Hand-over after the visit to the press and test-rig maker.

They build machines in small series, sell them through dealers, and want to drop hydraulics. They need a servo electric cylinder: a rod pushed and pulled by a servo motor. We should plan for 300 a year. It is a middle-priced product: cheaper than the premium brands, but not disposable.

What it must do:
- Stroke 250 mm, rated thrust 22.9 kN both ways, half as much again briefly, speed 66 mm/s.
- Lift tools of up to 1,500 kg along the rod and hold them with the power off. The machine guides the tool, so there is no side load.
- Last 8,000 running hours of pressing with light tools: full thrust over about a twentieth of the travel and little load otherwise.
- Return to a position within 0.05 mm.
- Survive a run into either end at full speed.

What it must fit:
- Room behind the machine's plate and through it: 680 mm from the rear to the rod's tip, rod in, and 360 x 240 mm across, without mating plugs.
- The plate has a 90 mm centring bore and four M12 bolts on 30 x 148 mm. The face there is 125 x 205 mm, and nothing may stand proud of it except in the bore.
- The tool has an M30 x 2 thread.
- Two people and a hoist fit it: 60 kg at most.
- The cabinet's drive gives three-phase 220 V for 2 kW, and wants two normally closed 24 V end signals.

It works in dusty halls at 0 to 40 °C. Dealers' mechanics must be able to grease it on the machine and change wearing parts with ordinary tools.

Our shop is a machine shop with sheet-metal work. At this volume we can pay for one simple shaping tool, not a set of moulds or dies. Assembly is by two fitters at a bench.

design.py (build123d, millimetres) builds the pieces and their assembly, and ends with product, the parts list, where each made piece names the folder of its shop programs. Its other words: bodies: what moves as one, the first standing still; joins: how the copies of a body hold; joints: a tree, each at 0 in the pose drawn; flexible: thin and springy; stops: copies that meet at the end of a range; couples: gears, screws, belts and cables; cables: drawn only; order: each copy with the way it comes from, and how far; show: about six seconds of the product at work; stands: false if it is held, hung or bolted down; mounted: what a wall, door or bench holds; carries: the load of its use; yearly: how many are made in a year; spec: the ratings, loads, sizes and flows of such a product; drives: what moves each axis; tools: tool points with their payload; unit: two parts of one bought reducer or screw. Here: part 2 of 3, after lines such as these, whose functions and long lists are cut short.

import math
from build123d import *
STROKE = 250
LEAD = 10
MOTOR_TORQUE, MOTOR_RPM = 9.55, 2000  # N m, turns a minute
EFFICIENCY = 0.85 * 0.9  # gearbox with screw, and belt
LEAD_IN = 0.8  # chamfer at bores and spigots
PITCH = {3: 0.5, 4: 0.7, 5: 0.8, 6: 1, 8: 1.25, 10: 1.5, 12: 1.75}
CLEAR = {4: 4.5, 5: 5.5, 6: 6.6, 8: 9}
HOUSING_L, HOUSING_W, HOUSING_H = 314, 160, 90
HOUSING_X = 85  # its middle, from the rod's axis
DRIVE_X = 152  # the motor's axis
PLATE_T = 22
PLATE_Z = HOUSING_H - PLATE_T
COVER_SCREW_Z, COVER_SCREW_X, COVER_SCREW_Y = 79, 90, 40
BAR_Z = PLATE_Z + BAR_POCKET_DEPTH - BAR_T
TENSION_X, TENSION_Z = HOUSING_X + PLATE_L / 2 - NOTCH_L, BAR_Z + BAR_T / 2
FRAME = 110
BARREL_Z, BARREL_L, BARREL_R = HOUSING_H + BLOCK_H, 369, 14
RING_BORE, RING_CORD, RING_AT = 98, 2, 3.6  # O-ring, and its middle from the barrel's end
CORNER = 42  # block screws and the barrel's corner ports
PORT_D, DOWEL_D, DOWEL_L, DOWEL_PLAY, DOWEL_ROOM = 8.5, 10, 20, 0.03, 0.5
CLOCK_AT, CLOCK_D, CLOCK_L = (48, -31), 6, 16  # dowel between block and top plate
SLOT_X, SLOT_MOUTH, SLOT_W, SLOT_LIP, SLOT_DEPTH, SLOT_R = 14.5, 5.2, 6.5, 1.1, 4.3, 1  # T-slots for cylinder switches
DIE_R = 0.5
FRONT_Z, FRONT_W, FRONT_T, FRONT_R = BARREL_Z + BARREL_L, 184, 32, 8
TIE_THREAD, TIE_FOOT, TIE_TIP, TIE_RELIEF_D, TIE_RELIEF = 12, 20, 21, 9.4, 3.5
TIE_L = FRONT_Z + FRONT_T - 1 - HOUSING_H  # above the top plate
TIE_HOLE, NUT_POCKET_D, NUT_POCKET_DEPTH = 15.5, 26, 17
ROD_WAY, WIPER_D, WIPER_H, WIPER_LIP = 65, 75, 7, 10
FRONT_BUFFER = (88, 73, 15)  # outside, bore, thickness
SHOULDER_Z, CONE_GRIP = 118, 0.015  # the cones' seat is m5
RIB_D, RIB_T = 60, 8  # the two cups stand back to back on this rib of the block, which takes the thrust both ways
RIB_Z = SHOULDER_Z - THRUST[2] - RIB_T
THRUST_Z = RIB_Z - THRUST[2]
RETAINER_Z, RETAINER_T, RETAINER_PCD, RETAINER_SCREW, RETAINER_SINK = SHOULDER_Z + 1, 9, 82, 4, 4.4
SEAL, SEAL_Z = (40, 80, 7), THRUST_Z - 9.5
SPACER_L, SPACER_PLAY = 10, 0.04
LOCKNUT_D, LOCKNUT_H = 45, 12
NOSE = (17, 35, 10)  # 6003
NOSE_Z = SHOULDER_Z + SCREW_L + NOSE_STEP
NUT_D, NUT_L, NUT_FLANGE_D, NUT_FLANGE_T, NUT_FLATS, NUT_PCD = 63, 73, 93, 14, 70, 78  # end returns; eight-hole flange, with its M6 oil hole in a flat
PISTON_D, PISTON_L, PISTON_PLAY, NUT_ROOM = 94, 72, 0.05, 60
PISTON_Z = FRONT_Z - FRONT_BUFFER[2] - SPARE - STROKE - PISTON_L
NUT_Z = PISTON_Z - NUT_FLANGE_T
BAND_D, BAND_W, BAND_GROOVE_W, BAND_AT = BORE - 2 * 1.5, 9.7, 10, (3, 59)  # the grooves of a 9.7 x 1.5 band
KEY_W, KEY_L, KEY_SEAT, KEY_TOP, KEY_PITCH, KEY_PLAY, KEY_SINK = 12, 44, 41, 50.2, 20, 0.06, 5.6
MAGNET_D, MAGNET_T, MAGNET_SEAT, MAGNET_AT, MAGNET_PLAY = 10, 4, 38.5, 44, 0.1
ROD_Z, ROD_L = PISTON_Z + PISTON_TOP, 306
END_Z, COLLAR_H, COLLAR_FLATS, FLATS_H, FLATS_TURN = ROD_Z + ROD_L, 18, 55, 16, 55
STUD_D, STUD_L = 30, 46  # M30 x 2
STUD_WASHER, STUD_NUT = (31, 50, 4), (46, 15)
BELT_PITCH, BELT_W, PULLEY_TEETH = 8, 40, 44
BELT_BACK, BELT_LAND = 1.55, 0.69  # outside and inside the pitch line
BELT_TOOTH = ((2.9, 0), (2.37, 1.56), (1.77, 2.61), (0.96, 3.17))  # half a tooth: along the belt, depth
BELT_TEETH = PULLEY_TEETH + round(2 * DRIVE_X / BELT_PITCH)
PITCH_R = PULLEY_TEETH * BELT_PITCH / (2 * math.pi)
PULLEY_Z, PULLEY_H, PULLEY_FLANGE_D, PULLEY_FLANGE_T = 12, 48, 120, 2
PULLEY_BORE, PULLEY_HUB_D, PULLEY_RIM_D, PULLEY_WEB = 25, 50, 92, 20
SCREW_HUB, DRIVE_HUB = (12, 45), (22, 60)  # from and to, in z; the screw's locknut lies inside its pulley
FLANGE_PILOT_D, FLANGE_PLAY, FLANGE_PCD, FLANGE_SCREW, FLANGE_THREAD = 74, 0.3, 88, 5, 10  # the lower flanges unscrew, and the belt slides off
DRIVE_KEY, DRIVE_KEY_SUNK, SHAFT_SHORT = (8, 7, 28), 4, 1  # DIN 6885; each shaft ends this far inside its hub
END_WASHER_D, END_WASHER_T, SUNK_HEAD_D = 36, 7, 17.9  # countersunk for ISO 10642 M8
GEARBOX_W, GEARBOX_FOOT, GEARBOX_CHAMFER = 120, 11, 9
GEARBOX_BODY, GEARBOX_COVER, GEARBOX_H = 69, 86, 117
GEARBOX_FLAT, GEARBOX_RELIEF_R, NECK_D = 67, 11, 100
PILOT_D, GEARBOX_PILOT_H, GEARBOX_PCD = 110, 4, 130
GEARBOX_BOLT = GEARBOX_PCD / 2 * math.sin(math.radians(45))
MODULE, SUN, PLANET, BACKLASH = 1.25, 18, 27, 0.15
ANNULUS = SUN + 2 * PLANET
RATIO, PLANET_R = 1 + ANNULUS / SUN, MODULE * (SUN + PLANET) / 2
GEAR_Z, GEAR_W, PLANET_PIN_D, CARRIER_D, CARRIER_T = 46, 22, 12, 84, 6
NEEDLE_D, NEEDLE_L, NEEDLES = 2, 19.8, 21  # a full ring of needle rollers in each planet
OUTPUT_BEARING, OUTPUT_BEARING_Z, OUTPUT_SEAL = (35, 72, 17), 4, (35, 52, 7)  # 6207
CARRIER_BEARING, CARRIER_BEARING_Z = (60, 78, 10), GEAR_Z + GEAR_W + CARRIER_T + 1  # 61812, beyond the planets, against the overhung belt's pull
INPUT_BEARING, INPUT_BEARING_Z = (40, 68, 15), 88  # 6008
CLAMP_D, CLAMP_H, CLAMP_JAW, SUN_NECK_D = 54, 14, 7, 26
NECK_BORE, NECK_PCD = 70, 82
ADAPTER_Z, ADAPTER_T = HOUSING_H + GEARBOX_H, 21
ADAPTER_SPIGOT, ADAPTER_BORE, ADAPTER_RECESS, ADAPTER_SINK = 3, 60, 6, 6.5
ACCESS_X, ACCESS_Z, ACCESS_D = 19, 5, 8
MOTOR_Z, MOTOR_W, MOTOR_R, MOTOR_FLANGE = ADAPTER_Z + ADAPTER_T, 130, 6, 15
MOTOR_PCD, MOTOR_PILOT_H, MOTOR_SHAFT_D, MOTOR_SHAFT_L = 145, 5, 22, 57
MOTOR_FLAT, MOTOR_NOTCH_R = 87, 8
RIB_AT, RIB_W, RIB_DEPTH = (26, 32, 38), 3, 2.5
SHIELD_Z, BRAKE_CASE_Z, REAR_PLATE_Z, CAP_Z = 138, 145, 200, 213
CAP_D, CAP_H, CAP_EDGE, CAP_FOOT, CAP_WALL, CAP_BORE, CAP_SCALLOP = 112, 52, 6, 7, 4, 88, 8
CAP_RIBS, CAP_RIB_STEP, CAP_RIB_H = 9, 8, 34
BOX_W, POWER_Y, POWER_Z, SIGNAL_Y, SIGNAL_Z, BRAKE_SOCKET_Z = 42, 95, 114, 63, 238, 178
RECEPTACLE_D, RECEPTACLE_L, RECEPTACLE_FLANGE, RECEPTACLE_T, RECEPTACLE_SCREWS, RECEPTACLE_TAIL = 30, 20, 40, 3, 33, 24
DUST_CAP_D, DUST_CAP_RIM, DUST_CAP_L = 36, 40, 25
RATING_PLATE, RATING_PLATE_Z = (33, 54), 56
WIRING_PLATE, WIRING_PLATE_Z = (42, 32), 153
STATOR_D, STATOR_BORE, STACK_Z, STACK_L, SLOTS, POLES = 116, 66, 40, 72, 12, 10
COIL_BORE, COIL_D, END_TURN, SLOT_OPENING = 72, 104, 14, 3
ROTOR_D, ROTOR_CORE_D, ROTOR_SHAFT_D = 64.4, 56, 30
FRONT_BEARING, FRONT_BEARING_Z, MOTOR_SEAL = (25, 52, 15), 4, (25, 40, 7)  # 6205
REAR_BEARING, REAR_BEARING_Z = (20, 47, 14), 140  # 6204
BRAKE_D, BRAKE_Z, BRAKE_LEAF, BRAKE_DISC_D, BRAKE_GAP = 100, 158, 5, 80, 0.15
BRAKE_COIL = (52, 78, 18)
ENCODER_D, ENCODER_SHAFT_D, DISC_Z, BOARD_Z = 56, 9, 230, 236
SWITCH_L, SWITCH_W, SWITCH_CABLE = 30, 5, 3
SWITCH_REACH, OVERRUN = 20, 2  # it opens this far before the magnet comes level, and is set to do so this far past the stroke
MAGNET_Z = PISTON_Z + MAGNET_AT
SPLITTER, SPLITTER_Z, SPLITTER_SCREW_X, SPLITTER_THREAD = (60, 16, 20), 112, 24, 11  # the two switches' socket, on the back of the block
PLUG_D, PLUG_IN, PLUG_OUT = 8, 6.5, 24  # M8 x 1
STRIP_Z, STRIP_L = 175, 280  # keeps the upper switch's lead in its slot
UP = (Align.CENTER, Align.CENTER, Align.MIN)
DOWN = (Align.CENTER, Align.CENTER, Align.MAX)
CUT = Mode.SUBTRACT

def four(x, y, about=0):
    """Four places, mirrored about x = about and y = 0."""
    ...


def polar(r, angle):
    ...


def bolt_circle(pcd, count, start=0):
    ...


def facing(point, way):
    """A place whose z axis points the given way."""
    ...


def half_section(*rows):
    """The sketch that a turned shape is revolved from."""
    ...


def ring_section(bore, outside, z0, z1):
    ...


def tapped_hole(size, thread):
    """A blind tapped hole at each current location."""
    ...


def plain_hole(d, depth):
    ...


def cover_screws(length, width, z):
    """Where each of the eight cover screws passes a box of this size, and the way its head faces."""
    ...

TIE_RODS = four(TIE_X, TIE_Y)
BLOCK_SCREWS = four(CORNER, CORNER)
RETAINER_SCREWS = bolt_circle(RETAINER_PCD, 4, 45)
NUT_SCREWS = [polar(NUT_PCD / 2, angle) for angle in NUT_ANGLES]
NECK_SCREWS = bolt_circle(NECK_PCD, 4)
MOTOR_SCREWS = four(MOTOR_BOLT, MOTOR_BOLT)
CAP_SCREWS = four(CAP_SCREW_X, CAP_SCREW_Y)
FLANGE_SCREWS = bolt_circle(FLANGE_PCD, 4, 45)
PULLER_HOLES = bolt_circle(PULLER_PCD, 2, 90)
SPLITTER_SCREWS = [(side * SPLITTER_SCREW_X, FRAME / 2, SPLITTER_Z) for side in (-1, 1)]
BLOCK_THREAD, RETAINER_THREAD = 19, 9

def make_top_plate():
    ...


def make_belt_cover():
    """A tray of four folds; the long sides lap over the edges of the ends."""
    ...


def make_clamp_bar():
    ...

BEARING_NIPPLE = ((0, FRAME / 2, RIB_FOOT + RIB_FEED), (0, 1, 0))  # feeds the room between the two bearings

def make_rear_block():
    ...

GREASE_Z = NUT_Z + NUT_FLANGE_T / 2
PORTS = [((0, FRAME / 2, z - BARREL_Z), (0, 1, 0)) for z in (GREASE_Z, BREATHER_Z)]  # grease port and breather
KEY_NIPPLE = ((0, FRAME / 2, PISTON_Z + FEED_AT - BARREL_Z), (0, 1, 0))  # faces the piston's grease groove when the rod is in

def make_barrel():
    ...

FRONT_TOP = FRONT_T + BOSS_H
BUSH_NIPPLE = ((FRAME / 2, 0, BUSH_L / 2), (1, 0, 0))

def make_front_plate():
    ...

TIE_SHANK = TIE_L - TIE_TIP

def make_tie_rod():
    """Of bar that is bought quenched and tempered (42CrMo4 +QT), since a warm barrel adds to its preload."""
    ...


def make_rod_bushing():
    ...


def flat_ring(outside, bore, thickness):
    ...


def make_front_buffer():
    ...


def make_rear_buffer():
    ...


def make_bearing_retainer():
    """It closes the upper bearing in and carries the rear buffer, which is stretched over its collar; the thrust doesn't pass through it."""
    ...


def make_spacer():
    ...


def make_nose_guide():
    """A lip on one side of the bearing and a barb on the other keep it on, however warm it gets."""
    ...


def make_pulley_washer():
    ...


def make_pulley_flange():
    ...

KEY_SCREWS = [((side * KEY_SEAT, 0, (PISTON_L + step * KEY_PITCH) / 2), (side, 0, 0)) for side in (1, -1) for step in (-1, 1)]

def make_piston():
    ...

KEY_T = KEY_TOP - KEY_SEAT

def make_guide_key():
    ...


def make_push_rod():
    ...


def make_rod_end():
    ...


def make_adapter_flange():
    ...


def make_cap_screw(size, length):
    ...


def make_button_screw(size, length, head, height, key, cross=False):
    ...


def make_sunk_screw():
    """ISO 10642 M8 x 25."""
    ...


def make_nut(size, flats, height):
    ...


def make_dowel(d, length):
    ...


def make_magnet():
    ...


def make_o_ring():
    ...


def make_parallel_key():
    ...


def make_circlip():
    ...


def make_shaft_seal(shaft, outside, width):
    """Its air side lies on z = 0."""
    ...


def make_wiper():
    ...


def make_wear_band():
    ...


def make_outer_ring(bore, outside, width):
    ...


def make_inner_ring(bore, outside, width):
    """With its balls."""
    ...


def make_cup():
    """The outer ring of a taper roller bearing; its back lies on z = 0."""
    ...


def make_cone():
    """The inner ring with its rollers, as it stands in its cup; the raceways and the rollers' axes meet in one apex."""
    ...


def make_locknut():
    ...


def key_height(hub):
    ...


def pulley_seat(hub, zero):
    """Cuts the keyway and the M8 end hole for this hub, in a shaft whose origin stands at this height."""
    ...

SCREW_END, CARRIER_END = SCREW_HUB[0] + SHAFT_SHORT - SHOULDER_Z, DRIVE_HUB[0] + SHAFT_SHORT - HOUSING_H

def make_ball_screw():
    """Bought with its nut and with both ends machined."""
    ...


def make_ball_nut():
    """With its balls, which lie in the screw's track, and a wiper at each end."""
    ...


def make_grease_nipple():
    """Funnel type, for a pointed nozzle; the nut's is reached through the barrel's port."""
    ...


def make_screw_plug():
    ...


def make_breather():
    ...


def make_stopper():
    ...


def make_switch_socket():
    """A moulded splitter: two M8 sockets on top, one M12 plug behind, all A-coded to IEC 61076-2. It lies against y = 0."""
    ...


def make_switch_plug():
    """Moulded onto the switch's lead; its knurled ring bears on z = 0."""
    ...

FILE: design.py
def make_slot_strip():
    """Its face lies on y = 0; two barbed legs, one on each side of the lead, snap under the slot's lips."""
    neck, barb, leg, depth = SLOT_MOUTH / 2 - 0.05, SLOT_MOUTH / 2 + 0.35, SWITCH_CABLE / 2 + 0.3, SLOT_LIP + 1.3
    half = [(neck, 0), (neck, -SLOT_LIP), (barb, -SLOT_LIP), (neck - 0.2, -depth), (leg, -depth), (leg, -0.8)]
    with BuildPart() as strip:
        with BuildSketch():
            Polygon(*[(-x, y) for x, y in half], *half[::-1], align=None)
        extrude(amount=STRIP_L)
    return strip.part


def make_limit_switch():
    """It drops into the T-slot from the side: its back lies on y = 0, the slot's floor, and the lead leaves downward."""
    with BuildPart() as switch:
        with BuildSketch():
            RectangleRounded(SWITCH_W, SLOT_DEPTH + 0.4, DIE_R, align=(Align.CENTER, Align.MIN))
        extrude(amount=SWITCH_L / 2, both=True)
        with Locations(facing((0, SLOT_DEPTH + 0.4, SWITCH_L / 2 - 4), (0, 1, 0))):  # its clamp screw; the cam that this turns under the slot's lips is left out
            plain_hole(2.5, 1)
    return switch.part


# ================================================================ Belt drive
def on_belt(along, out):
    """The point this far along the belt from the top of the screw's pulley, and this far outside the pitch line."""
    wrap, r = math.pi * PITCH_R, PITCH_R + out
    if along < DRIVE_X:
        return along, r
    if along < DRIVE_X + wrap:
        turn = (along - DRIVE_X) / PITCH_R
        return DRIVE_X + r * math.sin(turn), r * math.cos(turn)
    x, y = on_belt(along - DRIVE_X - wrap, out)
    return DRIVE_X - x, -y


def make_belt():
    tooth = [(-u, depth) for u, depth in BELT_TOOTH] + list(BELT_TOOTH[::-1])
    with BuildPart() as belt:
        with BuildSketch():
            with Locations((DRIVE_X / 2, 0)):
                SlotCenterToCenter(DRIVE_X, 2 * (PITCH_R + BELT_BACK))
            Polygon(*[on_belt((k + 0.5) * BELT_PITCH + u, -BELT_LAND - depth) for k in range(BELT_TEETH) for u, depth in tooth][::-1], align=None, mode=CUT)
        extrude(amount=BELT_W / 2, both=True)
    return belt.part


def make_pulley(hub):
    """With its upper flange; the lower one screws on over a pilot."""
    tips, rim = PITCH_R - BELT_LAND, PULLEY_H - PULLEY_FLANGE_T
    low, high = (z - PULLEY_Z for z in hub)
    with BuildSketch() as groove:
        with BuildLine():
            Polyline((-1.6, 2.55), (0.3, 3.2), (0.3, -3.2), (-1.6, -2.55))
            ThreePointArc((-1.6, -2.55), (-3.6, 0), (-1.6, 2.55))
        make_face()
    with BuildPart() as pulley:
        with BuildSketch(Plane.XY.offset(PULLEY_FLANGE_T)):
            Circle(tips)
            with PolarLocations(tips, PULLEY_TEETH, 180 / PULLEY_TEETH):
                add(groove.sketch, mode=CUT)
        extrude(amount=rim)
        revolve(half_section((2 * tips - 3, PULLEY_FLANGE_T), (2 * tips + 1, PULLEY_FLANGE_T), (2 * tips + 1, PULLEY_FLANGE_T + 2)), Axis.Z, mode=CUT)  # lead-in for the belt
        revolve(half_section((0, 0), (FLANGE_PILOT_D, 0, 0.5), (FLANGE_PILOT_D, PULLEY_FLANGE_T), (0, PULLEY_FLANGE_T)), Axis.Z)
        with Locations((0, 0, rim)):
            Cylinder(PULLEY_FLANGE_D / 2, PULLEY_FLANGE_T, align=UP)
        revolve(half_section((0, -1), (END_WASHER_D + 2, -1), (END_WASHER_D + 2, low), (PULLEY_BORE, low), (PULLEY_BORE, high, LEAD_IN), (PULLEY_HUB_D, high),
                             (PULLEY_HUB_D, PULLEY_WEB), (PULLEY_RIM_D, PULLEY_WEB), (PULLEY_RIM_D, PULLEY_H + 1), (0, PULLEY_H + 1)), Axis.Z, mode=CUT)
        Box(PULLEY_BORE / 2 + 3.3, DRIVE_KEY[0], PULLEY_H, align=(Align.MIN, Align.CENTER, Align.MIN), mode=CUT)
        with Locations(*[facing((x, y, PULLEY_FLANGE_T), (0, 0, -1)) for x, y in FLANGE_SCREWS]):
            tapped_hole(FLANGE_SCREW, FLANGE_THREAD)
        with Locations(*PULLER_HOLES):
            Hole(8 / 2)
    return pulley.part


# ================================================================ Planetary gearbox, bought as a unit
def gear_section(teeth, z, addendum=1, dedendum=1.25, thinner=BACKLASH / 2):
    """An involute spur gear at this height, with a tooth on +x."""
    pitch = MODULE * teeth / 2
    base, tip, root = pitch * math.cos(math.radians(20)), pitch + addendum * MODULE, pitch - dedendum * MODULE

    def involute(r):
        angle = math.acos(base / max(r, base))
        return math.tan(angle) - angle

    def half_tooth(r):
        return math.degrees((math.pi * MODULE / 2 - thinner) / (2 * pitch) + involute(pitch) - involute(r))

    flank = [root, pitch - 0.5 * MODULE, pitch, pitch + 0.5 * MODULE, tip]
    tooth = [(r, -half_tooth(r)) for r in flank] + [(r, half_tooth(r)) for r in flank[::-1]]
    with BuildSketch(Plane.XY.offset(z)) as gear:
        Polygon(*[polar(r, angle + 360 * k / teeth) for k in range(teeth) for r, angle in tooth], align=None)
    return gear.sketch


def gearbox_section(z):
    """A square with cut corners and a relief for each mounting screw."""
    with BuildSketch(Plane.XY.offset(z)) as section:
        Rectangle(GEARBOX_W, GEARBOX_W)
        chamfer(section.vertices(), (GEARBOX_W - GEARBOX_FLAT) / 2)
        with Locations(*four(GEARBOX_BOLT, GEARBOX_BOLT)):
            Circle(GEARBOX_RELIEF_R, mode=CUT)
    return section.sketch


CARRIER_SHOULDER = OUTPUT_BEARING_Z + OUTPUT_BEARING[2]
CARRIER_TOP = CARRIER_BEARING_Z + CARRIER_BEARING[2]
GEAR_TOP = GEAR_Z + GEAR_W
CLAMP_Z = GEARBOX_H + ACCESS_Z - CLAMP_H / 2
PLANETS = [0, 120, 240]


def make_gearbox_housing():
    with BuildPart() as housing:
        with BuildSketch() as foot:
            Rectangle(GEARBOX_W, GEARBOX_W)
            chamfer(foot.vertices(), GEARBOX_CHAMFER)
            with Locations(*four(GEARBOX_BOLT, GEARBOX_BOLT)):
                Circle(CLEAR[8] / 2, mode=CUT)
        extrude(amount=GEARBOX_FOOT)
        extrude(gearbox_section(GEARBOX_FOOT), amount=GEARBOX_BODY - GEARBOX_FOOT)
        revolve(half_section((0, 0), (PILOT_D, 0), (PILOT_D, -GEARBOX_PILOT_H, LEAD_IN), (0, -GEARBOX_PILOT_H)), Axis.Z)
        with Locations((0, 0, GEARBOX_BODY)):
            Hole(OUTPUT_SEAL[1] / 2)
            plain_hole(OUTPUT_BEARING[1], GEARBOX_BODY - OUTPUT_BEARING_Z)
            plain_hole(CARRIER_D + 2, GEARBOX_BODY - GEAR_Z + CARRIER_T + 2)
        extrude(gear_section(ANNULUS, GEAR_Z, 1.25, 0.85, -BACKLASH / 2), amount=GEARBOX_BODY - GEAR_Z, mode=CUT)
    return housing.part


def make_gearbox_neck():
    with BuildPart() as neck:
        extrude(gearbox_section(GEARBOX_BODY), amount=GEARBOX_COVER - GEARBOX_BODY)
        with Locations((0, 0, GEARBOX_COVER)):
            Cylinder(NECK_D / 2, GEARBOX_H - GEARBOX_COVER, align=UP)
        revolve(half_section((GEARBOX_W + 2, GEARBOX_COVER), (GEARBOX_W + 30, GEARBOX_COVER - 7), (GEARBOX_W + 30, GEARBOX_COVER)), Axis.Z, mode=CUT)
        with Locations((0, 0, GEARBOX_H)):
            Hole((INPUT_BEARING[1] - 6) / 2)
            plain_hole(INPUT_BEARING[1], GEARBOX_H - INPUT_BEARING_Z)
            plain_hole(NECK_BORE, GEARBOX_H - INPUT_BEARING_Z - INPUT_BEARING[2])
            with Locations(*NECK_SCREWS):
                tapped_hole(6, 14)
        with Locations((0, 0, GEARBOX_BODY)):
            Cylinder(CARRIER_D / 2 + 1, CARRIER_T + 1, align=UP, mode=CUT)
            Cylinder(CARRIER_BEARING[1] / 2, CARRIER_TOP - GEARBOX_BODY, align=UP, mode=CUT)
            Cylinder(CARRIER_BEARING[1] / 2 - 2, CARRIER_TOP + 1 - GEARBOX_BODY, align=UP, mode=CUT)  # clears the inner ring
    return neck.part


def make_gearbox_carrier():
    """The output shaft, with the two cheeks that hold the planets, and a collar on the upper one for its second bearing."""
    end, seat = CARRIER_END, DRIVE_HUB[1] - HOUSING_H
    collar, collar_bore = CARRIER_BEARING[0], INPUT_BEARING[0] + 3
    with BuildPart() as carrier:
        revolve(half_section((0, end), (PULLEY_BORE, end, LEAD_IN), (PULLEY_BORE, seat), (OUTPUT_BEARING[0], seat, LEAD_IN), (OUTPUT_BEARING[0], CARRIER_SHOULDER),
                             (OUTPUT_BEARING[0] + 9, CARRIER_SHOULDER), (OUTPUT_BEARING[0] + 9, GEAR_Z - CARRIER_T), (CARRIER_D, GEAR_Z - CARRIER_T),
                             (CARRIER_D, GEAR_TOP + CARRIER_T), (0, GEAR_TOP + CARRIER_T)), Axis.Z)
        with BuildSketch(Plane.XY.offset(GEAR_Z)):
            with PolarLocations(PLANET_R, len(PLANETS)):
                Circle(MODULE * (PLANET + 2) / 2 + 1.5)
        extrude(amount=GEAR_W, mode=CUT)
        with Locations((0, 0, GEAR_TOP + CARRIER_T)):
            plain_hole(MODULE * (SUN + 2) + 5, GEAR_W + CARRIER_T)
            with PolarLocations(PLANET_R, len(PLANETS)):
                plain_hole(PLANET_PIN_D, GEAR_W + 2 * CARRIER_T)
        revolve(half_section((collar_bore, GEAR_TOP + CARRIER_T), (collar + 4, GEAR_TOP + CARRIER_T), (collar + 4, CARRIER_BEARING_Z), (collar, CARRIER_BEARING_Z),
                             (collar, CARRIER_TOP, LEAD_IN), (collar_bore, CARRIER_TOP)), Axis.Z)
        pulley_seat(DRIVE_HUB, HOUSING_H)
    return carrier.part


def make_planet_gear():
    with BuildPart() as planet:
        extrude(gear_section(PLANET, 0.2), amount=GEAR_W - 0.4)
        Hole(PLANET_PIN_D / 2 + NEEDLE_D)
    return planet.part


def make_planet_pin():
    """With its needle rollers."""
    with BuildPart() as pin:
        add(make_dowel(PLANET_PIN_D, GEAR_W + 2 * CARRIER_T))
        with Locations((0, 0, CARRIER_T + GEAR_W / 2)):
            with PolarLocations((PLANET_PIN_D + NEEDLE_D) / 2 - 0.03, NEEDLES, 5):
                Cylinder(NEEDLE_D / 2, NEEDLE_L)
    return pin.part


def make_sun_shaft():
    """The sun gear on the input hub, whose slit collar clamps the motor's shaft."""
    hub, top, shoulder = GEAR_TOP + CARRIER_T + 3, CLAMP_Z + CLAMP_H, INPUT_BEARING_Z + INPUT_BEARING[2]
    with BuildPart() as sun:
        extrude(gear_section(SUN, GEAR_Z + 0.5), amount=GEAR_W - 0.5)
        revolve(half_section((0, GEAR_TOP), (SUN_NECK_D, GEAR_TOP), (SUN_NECK_D, hub), (INPUT_BEARING[0], hub, LEAD_IN), (INPUT_BEARING[0], shoulder), (INPUT_BEARING[0] + 6, shoulder),
                             (INPUT_BEARING[0] + 6, CLAMP_Z), (CLAMP_D, CLAMP_Z), (CLAMP_D, top, LEAD_IN), (0, top)), Axis.Z)
        with Locations((0, 0, top)):
            plain_hole(MOTOR_SHAFT_D, top - hub - 3)
            Box(CLAMP_D, 2, CLAMP_H, align=(Align.MIN, Align.CENTER, Align.MAX), mode=CUT)  # slit along the bore
        with Locations((0, 0, CLAMP_Z)):
            Box(CLAMP_D, CLAMP_D, 1.5, align=(Align.MIN, Align.CENTER, Align.MAX), mode=CUT)  # and across it, which frees the jaws
        with Locations(facing((ACCESS_X, -CLAMP_JAW, CLAMP_Z + CLAMP_H / 2), (0, -1, 0))):
            Cylinder(10.5 / 2, CLAMP_D / 2, align=UP, mode=CUT)
            plain_hole(CLEAR[6], CLAMP_JAW)
            plain_hole(6, CLAMP_D)
    return sun.part


# ================================================================ Servo motor, bought as a unit
def motor_section(z, bore, ribbed=False):
    """A square whose corners are notched for the mounting screws."""
    with BuildSketch(Plane.XY.offset(z)) as section:
        Rectangle(MOTOR_W, MOTOR_W)
        with GridLocations(MOTOR_W, MOTOR_W, 2, 2):
            RectangleRounded(MOTOR_W - MOTOR_FLAT, MOTOR_W - MOTOR_FLAT, MOTOR_NOTCH_R, mode=CUT)
        fillet([v for v in section.vertices() if max(abs(v.X), abs(v.Y)) > MOTOR_W / 2 - 0.1], 1.5)
        if ribbed:
            with PolarLocations(MOTOR_W / 2, 4):
                with Locations(*[(0, side * y) for y in RIB_AT for side in (-1, 1)]):
                    SlotOverall(2 * RIB_DEPTH, RIB_W, mode=CUT)
        Circle(bore / 2, mode=CUT)
    return section.sketch


def on_motor(y, z):
    return facing((0, -y, z), (0, -1, 0))


def receptacle_holes():
    """The hole for a receptacle's tail and wires, and its four M3 holes, at the current location."""
    with GridLocations(RECEPTACLE_SCREWS, RECEPTACLE_SCREWS, 2, 2):
        plain_hole(3, 7)
    plain_hole(RECEPTACLE_TAIL + 0.2, POWER_Y - COIL_D / 2)


def make_motor_flange():
    hub = FRONT_BEARING_Z + FRONT_BEARING[2]
    with BuildPart() as flange:
        with BuildSketch():
            RectangleRounded(MOTOR_W, MOTOR_W, MOTOR_R)
            with Locations(*MOTOR_SCREWS):
                Circle(CLEAR[8] / 2, mode=CUT)
        extrude(amount=MOTOR_FLANGE)
        chamfer([edge for face in flange.faces().filter_by(Axis.Z) for edge in face.outer_wire().edges()], LEAD_IN)
        revolve(half_section((0, 0), (PILOT_D - 0.04, 0), (PILOT_D - 0.04, -MOTOR_PILOT_H, LEAD_IN), (0, -MOTOR_PILOT_H)), Axis.Z)
        revolve(ring_section(FRONT_BEARING[1], STATOR_D, MOTOR_FLANGE, hub), Axis.Z)
        with Locations((0, 0, hub)):
            plain_hole(FRONT_BEARING[1], FRONT_BEARING[2])
            Hole(MOTOR_SEAL[1] / 2)
    return flange.part


def make_motor_housing():
    with BuildPart() as housing:
        extrude(motor_section(MOTOR_FLANGE, STATOR_D, ribbed=True), amount=SHIELD_Z - MOTOR_FLANGE)
        with BuildSketch(Plane(on_motor(MOTOR_W / 2, POWER_Z))):  # terminal box
            RectangleRounded(BOX_W, BOX_W, 3)
        extrude(amount=POWER_Y - MOTOR_W / 2)
        with Locations(on_motor(POWER_Y, POWER_Z)):
            receptacle_holes()
    return housing.part


def make_motor_shield():
    with BuildPart() as shield:
        extrude(motor_section(SHIELD_Z, REAR_BEARING[1]), amount=BRAKE_CASE_Z - SHIELD_Z)
        revolve(ring_section(REAR_BEARING[1], REAR_BEARING[1] + 14, BRAKE_CASE_Z, REAR_BEARING_Z + REAR_BEARING[2] + 1), Axis.Z)
    return shield.part


def make_brake_housing():
    with BuildPart() as housing:
        extrude(motor_section(BRAKE_CASE_Z, STATOR_D, ribbed=True), amount=REAR_PLATE_Z - BRAKE_CASE_Z)
        with Locations(on_motor(MOTOR_W / 2, BRAKE_SOCKET_Z)):
            plain_hole(12, MOTOR_W / 4)
    return housing.part


def make_motor_rear_plate():
    with BuildPart() as plate:
        extrude(motor_section(REAR_PLATE_Z, REAR_BEARING[0]), amount=CAP_Z - REAR_PLATE_Z)
        with Locations(*[(x, y, CAP_Z) for x, y in CAP_SCREWS]):
            plain_hole(4, 9)
    return plate.part


def make_encoder_cover():
    with BuildPart() as cover:
        with Locations((0, 0, CAP_Z)):
            Cylinder(CAP_D / 2, CAP_H, align=UP)
        fillet(cover.edges().sort_by(Axis.Z)[-1], CAP_EDGE)
        with BuildSketch(Plane.XY.offset(CAP_Z)):  # lugs
            with Locations(*CAP_SCREWS):
                Circle(CAP_SCALLOP - 1)
        extrude(amount=CAP_FOOT)
        with BuildSketch(Plane.XY.offset(CAP_Z + CAP_FOOT)):  # scallops over the screws
            with Locations(*CAP_SCREWS):
                Circle(CAP_SCALLOP)
        extrude(amount=CAP_H, mode=CUT)
        with BuildSketch(Plane.XY.offset(CAP_Z + CAP_FOOT)):  # grooves between the ribs
            with Locations(*[polar(CAP_D / 2, side + CAP_RIB_STEP * (k - CAP_RIBS // 2)) for side in (0, 180) for k in range(CAP_RIBS)]):
                Circle(RIB_DEPTH)
        extrude(amount=CAP_RIB_H, mode=CUT)
        with BuildSketch(Plane(on_motor(SIGNAL_Y, SIGNAL_Z))):
            RectangleRounded(BOX_W, BOX_W + 4, 3)
        extrude(amount=-BOX_W / 2)
        with Locations((0, 0, CAP_Z)):
            Cylinder(CAP_BORE / 2, CAP_H - CAP_WALL, align=UP, mode=CUT)
        with Locations(*[(x, y, CAP_Z + CAP_FOOT) for x, y in CAP_SCREWS]):
            plain_hole(CLEAR[4], CAP_FOOT)
        with Locations(on_motor(SIGNAL_Y, SIGNAL_Z)):
            receptacle_holes()
    return cover.part


def make_receptacle(pins):
    """A 40 mm square-flange socket, keyed, with this many pins."""
    with BuildPart() as socket:
        with BuildSketch():
            RectangleRounded(RECEPTACLE_FLANGE, RECEPTACLE_FLANGE, 3.5)
            with GridLocations(RECEPTACLE_SCREWS, RECEPTACLE_SCREWS, 2, 2):
                Circle(3.2 / 2, mode=CUT)
        extrude(amount=RECEPTACLE_T)
        revolve(half_section((0, -6), (RECEPTACLE_TAIL, -6), (RECEPTACLE_TAIL, 0), (RECEPTACLE_D, 0), (RECEPTACLE_D, RECEPTACLE_L, 0.5), (RECEPTACLE_TAIL + 1, RECEPTACLE_L),
                             (RECEPTACLE_TAIL + 1, 6), (0, 6)), Axis.Z)
        with Locations((0, 0, 6)):
            with PolarLocations(7, pins):
                Cylinder(5 / pins, 10, align=UP)
            with Locations((0, RECEPTACLE_TAIL / 2)):
                Box(2, 2, RECEPTACLE_L - 6, align=UP)
    return socket.part


def make_dust_cap():
    with BuildPart() as cap:
        revolve(half_section((RECEPTACLE_D, RECEPTACLE_T), (DUST_CAP_D, RECEPTACLE_T), (DUST_CAP_D, RECEPTACLE_L - 4), (DUST_CAP_RIM, RECEPTACLE_L - 1), (DUST_CAP_RIM, DUST_CAP_L),
                             (0, DUST_CAP_L), (0, RECEPTACLE_L), (RECEPTACLE_D, RECEPTACLE_L)), Axis.Z)
        fillet(cap.faces().sort_by(Axis.Z)[-1].edges(), 2.5)
    return cap.part


def make_brake_socket():
    with BuildPart() as socket:
        with BuildSketch():
            RegularPolygon(7.5, 6, major_radius=False)
        extrude(amount=4)
        revolve(half_section((0, -5), (12, -5), (12, 13), (13.5, 13), (13.5, 20, 0.6), (10, 20), (10, 10), (0, 10)), Axis.Z)
        with Locations((0, 0, 10)):
            with PolarLocations(2.7, 3):
                Cylinder(0.5, 6, align=UP)
    return socket.part


def make_blank_plate(width, height):
    with BuildPart() as plate:
        with BuildSketch():
            RectangleRounded(width, height, 2)
        extrude(amount=0.3)
    return plate.part


def stator_slots():
    with BuildSketch(Plane.XY.offset(STACK_Z)) as slots:
        with PolarLocations(0, SLOTS):
            Polygon((COIL_BORE / 2, -4.5), (COIL_D / 2 - 1, -8), (COIL_D / 2 - 1, 8), (COIL_BORE / 2, 4.5), align=None)
    return slots.sketch


def make_stator():
    with BuildPart() as stator:
        revolve(ring_section(STATOR_BORE, STATOR_D, STACK_Z, STACK_Z + STACK_L), Axis.Z)
        extrude(stator_slots(), amount=STACK_L, mode=CUT)
        with BuildSketch(Plane.XY.offset(STACK_Z)):  # each slot opens to the bore
            with PolarLocations(COIL_BORE / 2, SLOTS):
                Rectangle(COIL_BORE - STATOR_BORE, SLOT_OPENING, align=(Align.MAX, Align.CENTER))
        extrude(amount=STACK_L, mode=CUT)
    return stator.part


def make_winding():
    with BuildPart() as winding:
        extrude(stator_slots(), amount=STACK_L)
        for z, way in ((STACK_Z, -1), (STACK_Z + STACK_L, 1)):
            revolve(half_section((COIL_BORE - 1, z), (COIL_D, z), (COIL_D, z + way * END_TURN, 4), (COIL_BORE - 1, z + way * END_TURN, 4)), Axis.Z)
    return winding.part


def make_rotor():
    with BuildPart() as rotor:
        with BuildSketch(Plane.XY.offset(STACK_Z)):
            Circle(ROTOR_D / 2)
            with PolarLocations(ROTOR_CORE_D / 2, POLES):  # gaps between the magnets
                Rectangle(ROTOR_D - ROTOR_CORE_D, 3, align=(Align.MIN, Align.CENTER), mode=CUT)
            Circle(ROTOR_SHAFT_D / 2, mode=CUT)
        extrude(amount=STACK_L)
    return rotor.part


def make_motor_shaft():
    front, rear = FRONT_BEARING_Z + FRONT_BEARING[2], REAR_BEARING_Z
    with BuildPart() as shaft:
        revolve(half_section((0, -MOTOR_SHAFT_L), (MOTOR_SHAFT_D, -MOTOR_SHAFT_L, LEAD_IN), (MOTOR_SHAFT_D, -MOTOR_PILOT_H), (FRONT_BEARING[0], -MOTOR_PILOT_H), (FRONT_BEARING[0], front),
                             (ROTOR_SHAFT_D, front), (ROTOR_SHAFT_D, rear - 2), (REAR_BEARING[0] + 5, rear), (REAR_BEARING[0], rear), (REAR_BEARING[0], REAR_PLATE_Z - 2),
                             (ENCODER_SHAFT_D, REAR_PLATE_Z - 2), (ENCODER_SHAFT_D, DISC_Z + 1), (0, DISC_Z + 1)), Axis.Z)
    return shaft.part


BRAKE_BODY_Z = BRAKE_Z + 3 * BRAKE_LEAF
BRAKE_POSTS = bolt_circle((BRAKE_D + BRAKE_DISC_D) / 2, 3)


def make_brake_magnet():
    """The magnet body, with the three posts that carry its counter plate."""
    bore = REAR_BEARING[0] + 14
    with BuildPart() as brake:
        revolve(ring_section(bore, BRAKE_D, BRAKE_BODY_Z, REAR_PLATE_Z), Axis.Z)
        revolve(ring_section(*BRAKE_COIL[:2], BRAKE_BODY_Z, BRAKE_BODY_Z + BRAKE_COIL[2]), Axis.Z, mode=CUT)
        revolve(ring_section(bore, BRAKE_D, BRAKE_Z, BRAKE_Z + BRAKE_LEAF), Axis.Z)
        with Locations(*[(x, y, BRAKE_Z) for x, y in BRAKE_POSTS]):
            Cylinder(3.5, 3 * BRAKE_LEAF, align=UP)
        with Locations(on_motor(BRAKE_D / 2, BRAKE_SOCKET_Z)):  # way for the coil's leads
            plain_hole(5, (BRAKE_D - BRAKE_COIL[1]) / 2 + 1)
    return brake.part


def make_brake_armature():
    """Drawn released."""
    with BuildPart() as armature:
        revolve(ring_section(REAR_BEARING[0] + 14, BRAKE_D, BRAKE_BODY_Z - BRAKE_LEAF, BRAKE_BODY_Z), Axis.Z)
        with Locations(*[(x, y, BRAKE_BODY_Z) for x, y in BRAKE_POSTS]):
            Hole(3.6)
    return armature.part


def make_brake_disc():
    with BuildPart() as disc:
        revolve(ring_section(REAR_BEARING[0], BRAKE_DISC_D, BRAKE_Z + BRAKE_LEAF + BRAKE_GAP, BRAKE_BODY_Z - BRAKE_LEAF - BRAKE_GAP), Axis.Z)
        revolve(ring_section(REAR_BEARING[0], REAR_BEARING[0] + 10, BRAKE_Z, BRAKE_BODY_Z), Axis.Z)
    return disc.part


def make_encoder_base():
    with BuildPart() as base:
        revolve(half_section((REAR_BEARING[0], CAP_Z), (ENCODER_D, CAP_Z), (ENCODER_D, BOARD_Z), (ENCODER_D - 8, BOARD_Z), (ENCODER_D - 8, DISC_Z - 4), (REAR_BEARING[0], DISC_Z - 4)), Axis.Z)
    return base.part


def make_encoder_disc():
    with BuildPart() as disc:
        revolve(half_section((ENCODER_SHAFT_D, CAP_Z + 4), (16, CAP_Z + 4), (16, DISC_Z), (ENCODER_D - 12, DISC_Z), (ENCODER_D - 12, DISC_Z + 1), (ENCODER_SHAFT_D, DISC_Z + 1)), Axis.Z)
    return disc.part


def make_encoder_board():
    with BuildPart() as board:
        with Locations((0, 0, BOARD_Z)):
            Cylinder(ENCODER_D / 2, 1.6, align=UP)
            with Locations((17, 0)):  # read head
                Box(8, 8, 4, align=DOWN)
        with Locations((0, 0, BOARD_Z + 1.6)):
            with Locations((0, 4), (-15, 0)):  # interpolator and line driver
                Box(9, 9, 1.4, align=UP)
            with Locations((0, -18)):  # header
                Box(14, 6, 5, align=UP)
    return board.part


# ================================================================ Assembly
def down(x, y, z):
    """A place turned upside down."""
    return facing((x, y, z), (0, 0, -1))


GEARBOX_AT, MOTOR_AT, ADAPTER_AT = Pos(DRIVE_X, 0, HOUSING_H), Pos(DRIVE_X, 0, MOTOR_Z), Pos(DRIVE_X, 0, ADAPTER_Z)
ROD_TURN = Rot(0, 0, FLATS_TURN)
HUBS = [(0, SCREW_HUB), (DRIVE_X, DRIVE_HUB)]
SWITCHES = [(side * SLOT_X, FRAME / 2 - SLOT_DEPTH, MAGNET_Z + end + side * (OVERRUN + SWITCH_REACH)) for side, end in ((-1, 0), (1, STROKE))]
PLUGS = [(side * SLOT_X, (FRAME + SPLITTER[1]) / 2, SPLITTER_Z + SPLITTER[2] / 2) for side in (-1, 1)]
RECEPTACLES = [MOTOR_AT * on_motor(POWER_Y, POWER_Z), MOTOR_AT * on_motor(SIGNAL_Y, SIGNAL_Z)]
NUT_SEAT = FRONT_Z + FRONT_T - NUT_POCKET_DEPTH

if __name__ == "__main__":
    tie_rod, clamp_bar, guide_key, pulley_washer = make_tie_rod(), make_clamp_bar(), make_guide_key(), make_pulley_washer()
    m4x10, m4x12, m4x25, m6x20, m8x30, m8x35 = (make_cap_screw(*size) for size in ((4, 10), (4, 12), (4, 25), (6, 20), (8, 30), (8, 35)))
    pulley_flange, flange_screw, pulley_screw = make_pulley_flange(), make_button_screw(FLANGE_SCREW, 10, 9.5, 2.75, 3), make_sunk_screw()
    cover_screw, cap_screw, receptacle_screw = make_button_screw(6, 12, 10.5, 3.3, 4), make_button_screw(4, 14, 8, 3.1, 4.4, cross=True), make_button_screw(3, 8, 5.6, 2.4, 3, cross=True)
    tie_nut, tie_washer, foot_washer = make_nut(12, 18, 10.8), flat_ring(24, 13, 2.5), flat_ring(16, 8.4, 1.6)
    dowel, o_ring, magnet, wear_band = make_dowel(DOWEL_D, DOWEL_L), make_o_ring(), make_magnet(), make_wear_band()
    cup, cone, nipple = make_cup(), make_cone(), make_grease_nipple()
    cup_backs = [Pos(0, 0, RIB_Z + RIB_T), down(0, 0, RIB_Z)]
    drive_key, switch, switch_plug, dust_cap = make_parallel_key(), make_limit_switch(), make_switch_plug(), make_dust_cap()
    planet, planet_pin = make_planet_gear(), make_planet_pin()

    assembly = Compound(children=[
        Pos(0, 0, PLATE_Z) * make_top_plate(),  # Top plate-1
        Pos(HOUSING_X, 0, 0) * make_belt_cover(),  # Belt cover-1
        *[facing(*screw) * cover_screw for screw in cover_screws(HOUSING_L, HOUSING_W, COVER_SCREW_Z)],  # Cover screw
        Pos(0, 0, HOUSING_H) * make_rear_block(),  # Rear block-1
        Pos(*CLOCK_AT, HOUSING_H - CLOCK_L / 2) * make_dowel(CLOCK_D, CLOCK_L),  # Block dowel-1
        *[down(x, y, PLATE_Z + CLEAR[8]) * m8x30 for x, y in BLOCK_SCREWS],  # Block screw
        Pos(0, 0, BARREL_Z) * make_barrel(),  # Barrel-1
        *[Pos(CORNER, CORNER, z - DOWEL_L / 2) * dowel for z in (BARREL_Z, FRONT_Z)],  # Barrel dowel
        *[Pos(0, 0, z) * o_ring for z in (BARREL_Z + RING_AT, FRONT_Z - RING_AT)],  # Barrel O-ring
        Pos(0, 0, BARREL_Z) * facing(*PORTS[0]) * flat_ring(13.5, 10.2, 1),  # Sealing ring-1
        Pos(0, 1, BARREL_Z) * facing(*PORTS[0]) * make_screw_plug(),  # Grease port plug-1
        Pos(0, 0, BARREL_Z) * facing(*PORTS[1]) * make_breather(),  # Breather-1
        Pos(0, 0, FRONT_Z) * make_front_plate(),  # Front plate-1
        Pos(0, 0, FRONT_Z) * make_rod_bushing(),  # Rod bushing-1
        Pos(0, 0, FRONT_Z + FRONT_TOP - WIPER_H) * make_wiper(),  # Wiper-1
        Pos(0, 0, FRONT_Z - FRONT_BUFFER[2]) * make_front_buffer(),  # Front buffer-1
        Pos(0, 0, RETAINER_Z + RETAINER_T) * make_rear_buffer(),  # Rear buffer-1
        *[Pos(x, y, HOUSING_H) * tie_rod for x, y in TIE_RODS],  # Tie rod
        *[Pos(x, y, NUT_SEAT) * tie_washer for x, y in TIE_RODS],  # Tie rod washer
        *[Pos(x, y, NUT_SEAT + 2.5) * tie_nut for x, y in TIE_RODS],  # Tie rod nut

        Pos(0, 0, SHOULDER_Z) * make_ball_screw(),  # Ball screw-1
        *[place * cup for place in cup_backs],  # Thrust bearing outer ring
        *[place * cone for place in cup_backs],  # Thrust bearing inner ring

        Pos(0, 0, RETAINER_Z) * make_bearing_retainer(),  # Bearing retainer-1
        *[Pos(x, y, RETAINER_Z + RETAINER_T - RETAINER_SINK) * m4x12 for x, y in RETAINER_SCREWS],  # Retainer screw
        Pos(0, 0, SEAL_Z) * make_shaft_seal(*SEAL),  # Shaft seal-1
        Pos(0, 0, THRUST_Z - SPACER_L) * make_spacer(),  # Spacer-1
        Pos(0, 0, THRUST_Z - SPACER_L - LOCKNUT_H) * make_locknut(),  # Bearing locknut-1
        Pos(0, 0, NOSE_Z) * make_inner_ring(*NOSE),  # Nose bearing inner ring-1
        Pos(0, 0, NOSE_Z) * make_outer_ring(*NOSE),  # Nose bearing outer ring-1
        Pos(0, 0, NOSE_Z) * make_nose_guide(),  # Nose guide-1
        Pos(0, 0, NOSE_Z + NOSE[2]) * make_circlip(),  # Circlip-1

        Pos(0, 0, NUT_Z) * make_ball_nut(),  # Ball nut-1
        facing((0, NUT_FLATS / 2, GREASE_Z), (0, 1, 0)) * nipple,  # Grease nipple-1
        Pos(0, 0, HOUSING_H) * facing(*BEARING_NIPPLE) * nipple,  # Grease nipple-2
        Pos(0, 0, BARREL_Z) * facing(*KEY_NIPPLE) * nipple,  # Grease nipple-3
        Pos(0, 0, FRONT_Z) * facing(*BUSH_NIPPLE) * nipple,  # Grease nipple-4
        Pos(0, 0, PISTON_Z) * make_piston(),  # Piston-1
        *[down(x, y, NUT_Z) * m8x30 for x, y in NUT_SCREWS],  # Ball nut screw
        *[Pos(0, 0, PISTON_Z + z + (BAND_GROOVE_W - BAND_W) / 2) * wear_band for z in BAND_AT],  # Wear band
        *[facing((side * KEY_SEAT, 0, PISTON_Z + PISTON_L / 2), (side, 0, 0)) * Rot(0, 0, 90) * guide_key for side in (1, -1)],  # Guide key
        *[Pos(0, 0, PISTON_Z) * facing(*screw) * Pos(0, 0, KEY_T - KEY_SINK) * m4x10 for screw in KEY_SCREWS],  # Key screw
        *[facing((side * SLOT_X, MAGNET_SEAT, MAGNET_Z), (0, 1, 0)) * magnet for side in (-1, 1)],  # Magnet
        Pos(0, 0, ROD_Z) * ROD_TURN * make_push_rod(),  # Push rod-1
        Pos(0, 0, END_Z) * ROD_TURN * make_rod_end(),  # Rod end-1
        Pos(0, 0, END_Z + COLLAR_H) * flat_ring(STUD_WASHER[1], STUD_WASHER[0], STUD_WASHER[2]),  # Stud washer-1
        Pos(0, 0, END_Z + COLLAR_H + STUD_WASHER[2]) * Rot(0, 0, 30) * make_nut(STUD_D, *STUD_NUT),  # Stud locknut-1

        Pos(0, 0, PULLEY_Z) * make_pulley(SCREW_HUB),  # Pulley-1
        Pos(DRIVE_X, 0, PULLEY_Z) * make_pulley(DRIVE_HUB),  # Drive pulley-1
        *[facing((x + PULLEY_BORE / 2 - DRIVE_KEY_SUNK, 0, key_height(hub)), (1, 0, 0)) * Rot(0, 0, 90) * drive_key for x, hub in HUBS],  # Pulley key
        *[Pos(x, 0, hub[0] - END_WASHER_T) * pulley_washer for x, hub in HUBS],  # Pulley washer
        *[down(x, 0, hub[0] - END_WASHER_T) * pulley_screw for x, hub in HUBS],  # Pulley screw
        *[Pos(x, 0, PULLEY_Z) * pulley_flange for x, _ in HUBS],  # Pulley flange
        *[down(shaft + x, y, PULLEY_Z) * flange_screw for shaft, _ in HUBS for x, y in FLANGE_SCREWS],  # Flange screw
        Pos(0, 0, PULLEY_Z + PULLEY_H / 2) * make_belt(),  # Belt-1
        *[Pos(DRIVE_X + side * GEARBOX_BOLT, 0, BAR_Z) * clamp_bar for side in (1, -1)],  # Clamp bar
        facing((TENSION_X, 0, TENSION_Z), (1, 0, 0)) * make_cap_screw(6, 40),  # Tension screw-1
        *[GEARBOX_AT * Pos(x, y, GEARBOX_FOOT) * foot_washer for x, y in four(GEARBOX_BOLT, GEARBOX_BOLT)],  # Gearbox washer
        *[GEARBOX_AT * Pos(x, y, GEARBOX_FOOT + 1.6) * m8x35 for x, y in four(GEARBOX_BOLT, GEARBOX_BOLT)],  # Gearbox screw

        GEARBOX_AT * make_gearbox_housing(),  # Gearbox housing-1
        GEARBOX_AT * make_gearbox_neck(),  # Gearbox neck-1
        GEARBOX_AT * make_gearbox_carrier(),  # Gearbox carrier-1
        *[GEARBOX_AT * Rot(0, 0, turn) * Pos(PLANET_R, 0, GEAR_Z) * planet for turn in PLANETS],  # Gearbox planet
        *[GEARBOX_AT * Rot(0, 0, turn) * Pos(PLANET_R, 0, GEAR_Z - CARRIER_T) * planet_pin for turn in PLANETS],  # Gearbox planet pin
        GEARBOX_AT * make_sun_shaft(),  # Gearbox sun shaft-1
        GEARBOX_AT * facing((ACCESS_X, -CLAMP_JAW, CLAMP_Z + CLAMP_H / 2), (0, -1, 0)) * m6x20,  # Gearbox clamp screw-1
        GEARBOX_AT * Pos(0, 0, OUTPUT_BEARING_Z) * make_outer_ring(*OUTPUT_BEARING),  # Gearbox output bearing outer ring-1
        GEARBOX_AT * Pos(0, 0, OUTPUT_BEARING_Z) * make_inner_ring(*OUTPUT_BEARING),  # Gearbox output bearing inner ring-1
        GEARBOX_AT * Pos(0, 0, CARRIER_BEARING_Z) * make_outer_ring(*CARRIER_BEARING),  # Gearbox carrier bearing outer ring-1
        GEARBOX_AT * Pos(0, 0, CARRIER_BEARING_Z) * make_inner_ring(*CARRIER_BEARING),  # Gearbox carrier bearing inner ring-1
        GEARBOX_AT * Pos(0, 0, INPUT_BEARING_Z) * make_outer_ring(*INPUT_BEARING),  # Gearbox input bearing outer ring-1
        GEARBOX_AT * Pos(0, 0, INPUT_BEARING_Z) * make_inner_ring(*INPUT_BEARING),  # Gearbox input bearing inner ring-1
        GEARBOX_AT * Pos(0, 0, -GEARBOX_PILOT_H) * make_shaft_seal(*OUTPUT_SEAL),  # Gearbox shaft seal-1

        ADAPTER_AT * make_adapter_flange(),  # Adapter flange-1
        *[ADAPTER_AT * Pos(x, y, ADAPTER_T - ADAPTER_RECESS - ADAPTER_SINK) * m6x20 for x, y in NECK_SCREWS],  # Adapter screw
        ADAPTER_AT * facing((ACCESS_X, -MOTOR_W / 2, ACCESS_Z), (0, -1, 0)) * make_stopper(),  # Adapter plug-1
        *[MOTOR_AT * Pos(x, y, MOTOR_FLANGE) * m8x30 for x, y in MOTOR_SCREWS],  # Motor screw

        MOTOR_AT * make_motor_flange(),  # Motor flange-1
        MOTOR_AT * make_motor_housing(),  # Motor housing-1
        MOTOR_AT * make_motor_shield(),  # Motor bearing shield-1
        MOTOR_AT * make_brake_housing(),  # Motor brake housing-1
        MOTOR_AT * make_motor_rear_plate(),  # Motor rear plate-1
        MOTOR_AT * make_encoder_cover(),  # Motor encoder cover-1
        *[MOTOR_AT * Pos(x, y, CAP_Z + CAP_FOOT) * cap_screw for x, y in CAP_SCREWS],  # Encoder cover screw
        RECEPTACLES[0] * make_receptacle(4),  # Power socket-1
        RECEPTACLES[1] * make_receptacle(7),  # Encoder socket-1
        *[place * dust_cap for place in RECEPTACLES],  # Dust cap
        *[place * Pos(x, y, RECEPTACLE_T) * receptacle_screw for place in RECEPTACLES for x, y in four(RECEPTACLE_SCREWS / 2, RECEPTACLE_SCREWS / 2)],  # Socket screw
        MOTOR_AT * on_motor(MOTOR_W / 2, BRAKE_SOCKET_Z) * make_brake_socket(),  # Brake socket-1
        MOTOR_AT * on_motor(MOTOR_W / 2, RATING_PLATE_Z) * make_blank_plate(*RATING_PLATE),  # Motor rating plate-1
        MOTOR_AT * on_motor(MOTOR_W / 2, WIRING_PLATE_Z) * make_blank_plate(*WIRING_PLATE),  # Motor wiring plate-1
        MOTOR_AT * make_stator(),  # Motor stator-1
        MOTOR_AT * make_winding(),  # Motor winding-1
        MOTOR_AT * make_rotor(),  # Motor rotor-1
        MOTOR_AT * make_motor_shaft(),  # Motor shaft-1
        MOTOR_AT * Pos(0, 0, -MOTOR_PILOT_H) * make_shaft_seal(*MOTOR_SEAL),  # Motor shaft seal-1
        MOTOR_AT * Pos(0, 0, FRONT_BEARING_Z) * make_outer_ring(*FRONT_BEARING),  # Motor front bearing outer ring-1
        MOTOR_AT * Pos(0, 0, FRONT_BEARING_Z) * make_inner_ring(*FRONT_BEARING),  # Motor front bearing inner ring-1
        MOTOR_AT * Pos(0, 0, REAR_BEARING_Z) * make_outer_ring(*REAR_BEARING),  # Motor rear bearing outer ring-1
        MOTOR_AT * Pos(0, 0, REAR_BEARING_Z) * make_inner_ring(*REAR_BEARING),  # Motor rear bearing inner ring-1
        MOTOR_AT * make_brake_magnet(),  # Motor brake magnet-1
        MOTOR_AT * Pos(0, 0, BRAKE_BODY_Z + 1) * flat_ring(BRAKE_COIL[1], BRAKE_COIL[0], BRAKE_COIL[2] - 1),  # Motor brake coil-1
        MOTOR_AT * make_brake_armature(),  # Motor brake armature-1
        MOTOR_AT * make_brake_disc(),  # Motor brake disc-1
        MOTOR_AT * make_encoder_base(),  # Motor encoder base-1
        MOTOR_AT * make_encoder_disc(),  # Motor encoder disc-1
        MOTOR_AT * make_encoder_board(),  # Motor encoder board-1

        *[Pos(*place) * switch for place in SWITCHES],  # Limit switch
        *[Pos(*place) * switch_plug for place in PLUGS],  # Switch plug
        Pos(SLOT_X, FRAME / 2, STRIP_Z) * make_slot_strip(),  # Slot strip-1
        Pos(0, FRAME / 2, SPLITTER_Z) * make_switch_socket(),  # Switch socket-1
        *[facing((x, y + SPLITTER[1], z), (0, 1, 0)) * m4x25 for x, y, z in SPLITTER_SCREWS],  # Switch socket screw
    ])


# ================================================================ Product
def copies(name, count):
    return [f"{name}-{k + 1}" for k in range(count)]


def one(*names):
    return [f"{name}-1" for name in names]


def thread(male, d, pitch, start, end):
    """Between two points, or two heights on the z axis."""
    start, end = ([0, 0, at] if isinstance(at, (int, float)) else list(at) for at in (start, end))
    return {"male": male, "d": d, "pitch": pitch, "from": start, "to": end}


def made(name, material, finish, *threads):
    return {name: {"folder": name.lower().replace(" ", "_"), "material": material, "finish": finish, **({"threads": list(threads)} if threads else {})}}


def bought(unit, material, finish, grams, *threads):
    return {"bought": unit, "material": material, "finish": finish, "grams": grams, **({"threads": list(threads)} if threads else {})}


def receptacle_threads(y, z):
    return [thread(False, 3, 0.5, (a, -y, z + b), (a, 7 - y, z + b)) for a, b in four(RECEPTACLE_SCREWS / 2, RECEPTACLE_SCREWS / 2)]


def put(names, way=None, travel=0, **more):
    return {"put": [names] if isinstance(names, str) else names, **({"from": way, "travel": travel} if way else {}), **more}


ABOVE, BELOW, RIGHT, LEFT, BEHIND, BEFORE = [0, 0, 1], [0, 0, -1], [1, 0, 0], [-1, 0, 0], [0, 1, 0], [0, -1, 0]
ANODISED, BLACK, STEEL, ALLOY = "#c9ccd4 anodised aluminium", "#121316 paint", "bright steel", "aluminium"
BALL_SCREW = "ball screw and nut 40 x 10, thread 372 long, five-circuit flanged nut with end returns, 58 kN"
THRUST_BEARING = "taper roller bearing 31306, 30 x 72 x 20.75, 52.5 kN"
GEARBOX = "planetary gearbox 120 mm, 5:1, 210 N m, with straddle-mounted carrier"
MOTOR = "AC servo motor 130 mm, 220 V 2 kW, 9.55 N m, 2000 rpm, with 24 V 12 N m holding brake and 17-bit encoder"
THRUST_RATED = math.floor(10 * MOTOR_TORQUE * 2 * math.pi * RATIO * EFFICIENCY / LEAD) * 100
TURN_PER_MM = -360 / LEAD

GEARBOX_PIECES = {
    "Gearbox housing": bought(GEARBOX, "steel", "#85837c steel", 4300),
    "Gearbox neck": bought(GEARBOX, ALLOY, BLACK, 660, *[thread(False, 6, 1, (x, y, GEARBOX_H), (x, y, GEARBOX_H - 14)) for x, y in NECK_SCREWS]),
    "Gearbox carrier": bought(GEARBOX, "steel", STEEL, 1640, thread(False, 8, 1.25, CARRIER_END, CARRIER_END + BLOCK_THREAD)),
    "Gearbox planet": bought(GEARBOX, "steel", STEEL, 115),
    "Gearbox planet pin": bought(GEARBOX, "steel", STEEL, 40),
    "Gearbox sun shaft": bought(GEARBOX, "steel", STEEL, 560, thread(False, 6, 1, (ACCESS_X, 1, CLAMP_Z + CLAMP_H / 2), (ACCESS_X, 17, CLAMP_Z + CLAMP_H / 2))),
    "Gearbox clamp screw": bought(GEARBOX, "steel", "blackened steel", 7, thread(True, 6, 1, 0, -20)),
    "Gearbox output bearing outer ring": bought(GEARBOX, "bearing steel", STEEL, 140),
    "Gearbox output bearing inner ring": bought(GEARBOX, "bearing steel", STEEL, 145),
    "Gearbox carrier bearing outer ring": bought(GEARBOX, "bearing steel", STEEL, 50),
    "Gearbox carrier bearing inner ring": bought(GEARBOX, "bearing steel", STEEL, 55),
    "Gearbox input bearing outer ring": bought(GEARBOX, "bearing steel", STEEL, 100),
    "Gearbox input bearing inner ring": bought(GEARBOX, "bearing steel", STEEL, 95),
    "Gearbox shaft seal": bought(GEARBOX, "rubber NBR", "black rubber", 15),
}
MOTOR_PIECES = {
    "Motor flange": bought(MOTOR, ALLOY, BLACK, 790),
    "Motor housing": bought(MOTOR, ALLOY, BLACK, 1550, *receptacle_threads(POWER_Y, POWER_Z)),
    "Motor bearing shield": bought(MOTOR, ALLOY, BLACK, 280),
    "Motor brake housing": bought(MOTOR, ALLOY, BLACK, 640, thread(False, 12, 1, (0, -MOTOR_W / 2, BRAKE_SOCKET_Z), (0, -STATOR_D / 2, BRAKE_SOCKET_Z))),
    "Motor rear plate": bought(MOTOR, ALLOY, BLACK, 510, *[thread(False, 4, 0.7, (x, y, CAP_Z), (x, y, CAP_Z - 9)) for x, y in CAP_SCREWS]),
    "Motor encoder cover": bought(MOTOR, ALLOY, BLACK, 550, *receptacle_threads(SIGNAL_Y, SIGNAL_Z)),
    "Motor rating plate": bought(MOTOR, ALLOY, "#e4e6ea paint", 1.5),
    "Motor wiring plate": bought(MOTOR, ALLOY, "#e4e6ea paint", 1),
    "Motor stator": bought(MOTOR, "laminated silicon steel", "grey steel", 2700),
    "Motor winding": bought(MOTOR, "copper", "copper", 1400),
    "Motor rotor": bought(MOTOR, "steel with neodymium magnets", "nickel", 1340),
    "Motor shaft": bought(MOTOR, "steel", STEEL, 1080),
    "Motor shaft seal": bought(MOTOR, "rubber NBR", "black rubber", 9),
    "Motor front bearing outer ring": bought(MOTOR, "bearing steel", STEEL, 68),
    "Motor front bearing inner ring": bought(MOTOR, "bearing steel", STEEL, 62),
    "Motor rear bearing outer ring": bought(MOTOR, "bearing steel", STEEL, 56),
    "Motor rear bearing inner ring": bought(MOTOR, "bearing steel", STEEL, 50),
    "Motor brake magnet": bought(MOTOR, "steel", "zinc steel", 1370),
    "Motor brake coil": bought(MOTOR, "copper", "copper", 250),
    "Motor brake armature": bought(MOTOR, "steel", "grey steel", 270),
    "Motor brake disc": bought(MOTOR, "steel with friction lining", "#5a4a3a plastic", 110),
    "Motor encoder base": bought(MOTOR, ALLOY, ALLOY, 90),
    "Motor encoder disc": bought(MOTOR, "stainless steel", STEEL, 15),
    "Motor encoder board": bought(MOTOR, "FR4", "green plastic", 12),
}
COUNTS = {"Gearbox planet": len(PLANETS), "Gearbox planet pin": len(PLANETS)}

PULLEY_THREADS = [*[thread(False, FLANGE_SCREW, PITCH[FLANGE_SCREW], (x, y, PULLEY_FLANGE_T), (x, y, PULLEY_FLANGE_T + FLANGE_THREAD)) for x, y in FLANGE_SCREWS],
                  *[thread(False, 8, PITCH[8], (x, y, 0), (x, y, PULLEY_WEB)) for x, y in PULLER_HOLES]]

LOCKED = [(["Pulley screw-1"], "Ball screw-1"), (["Pulley screw-2"], "Gearbox carrier-1"), (copies("Retainer screw", 4), "Rear block-1"),
          (copies("Flange screw", 8)[:4], "Pulley-1"), (copies("Flange screw", 8)[4:], "Drive pulley-1"),
          (copies("Ball nut screw", 8) + copies("Key screw", 4) + one("Push rod"), "Piston-1"), (one("Rod end"), "Push rod-1"),
          (copies("Tie rod", 4), "Top plate-1"), *[([nut], rod) for nut, rod in zip(copies("Tie rod nut", 4), copies("Tie rod", 4))]]


def whole(unit):
    return [copy for name in unit for copy in copies(name, COUNTS.get(name, 1))]


def switch_lead(switch, plug):
    """Down the slot and, in two bends of four diameters' radius, out to its plug."""
    (x, y, z), top = switch, plug[2] + PLUG_OUT
    way = [(x, y + SWITCH_CABLE / 2 + 0.1, z - SWITCH_L / 2), (x, y + SWITCH_CABLE / 2 + 0.1, top + 20), (*plug[:2], top)]
    return {"d": SWITCH_CABLE, "finish": "black plastic", "through": [["frame", list(point), BELOW] for point in way]}


def motor_lead(d, finish, x, start, end):
    """Straight in from a socket; start and end are (distance from the axis, height over the flange)."""
    return {"d": d, "finish": finish, "through": [["frame", [DRIVE_X + x, -y, MOTOR_Z + z], BEHIND] for y, z in (start, end)]}


product = {
    "name": "Fold-back servo electric cylinder",
    "yearly": 300,
    "pieces": {
        **made("Top plate", "aluminium 6061-T6", ANODISED, *[thread(False, TIE_THREAD, PITCH[12], (x, y, PLATE_T), (x, y, 0)) for x, y in TIE_RODS]),
        **made("Belt cover", "aluminium 5052-H32", ANODISED),
        **made("Clamp bar", "mild steel S235", "zinc steel"),
        **made("Rear block", "aluminium 6061-T6", "#b4b4b2 aluminium"),
        **made("Barrel", "aluminium 6063-T6", ANODISED),
        **made("Front plate", "aluminium 6061-T6", ANODISED),
        **made("Tie rod", "alloy steel 42CrMo4", "chrome", thread(True, TIE_THREAD, PITCH[12], -TIE_FOOT, -TIE_RELIEF), thread(True, TIE_THREAD, PITCH[12], TIE_L, TIE_SHANK + TIE_RELIEF)),
        **made("Rod bushing", "phosphor bronze", "bronze"),
        **made("Front buffer", "TPU", "#c8862a rubber"),
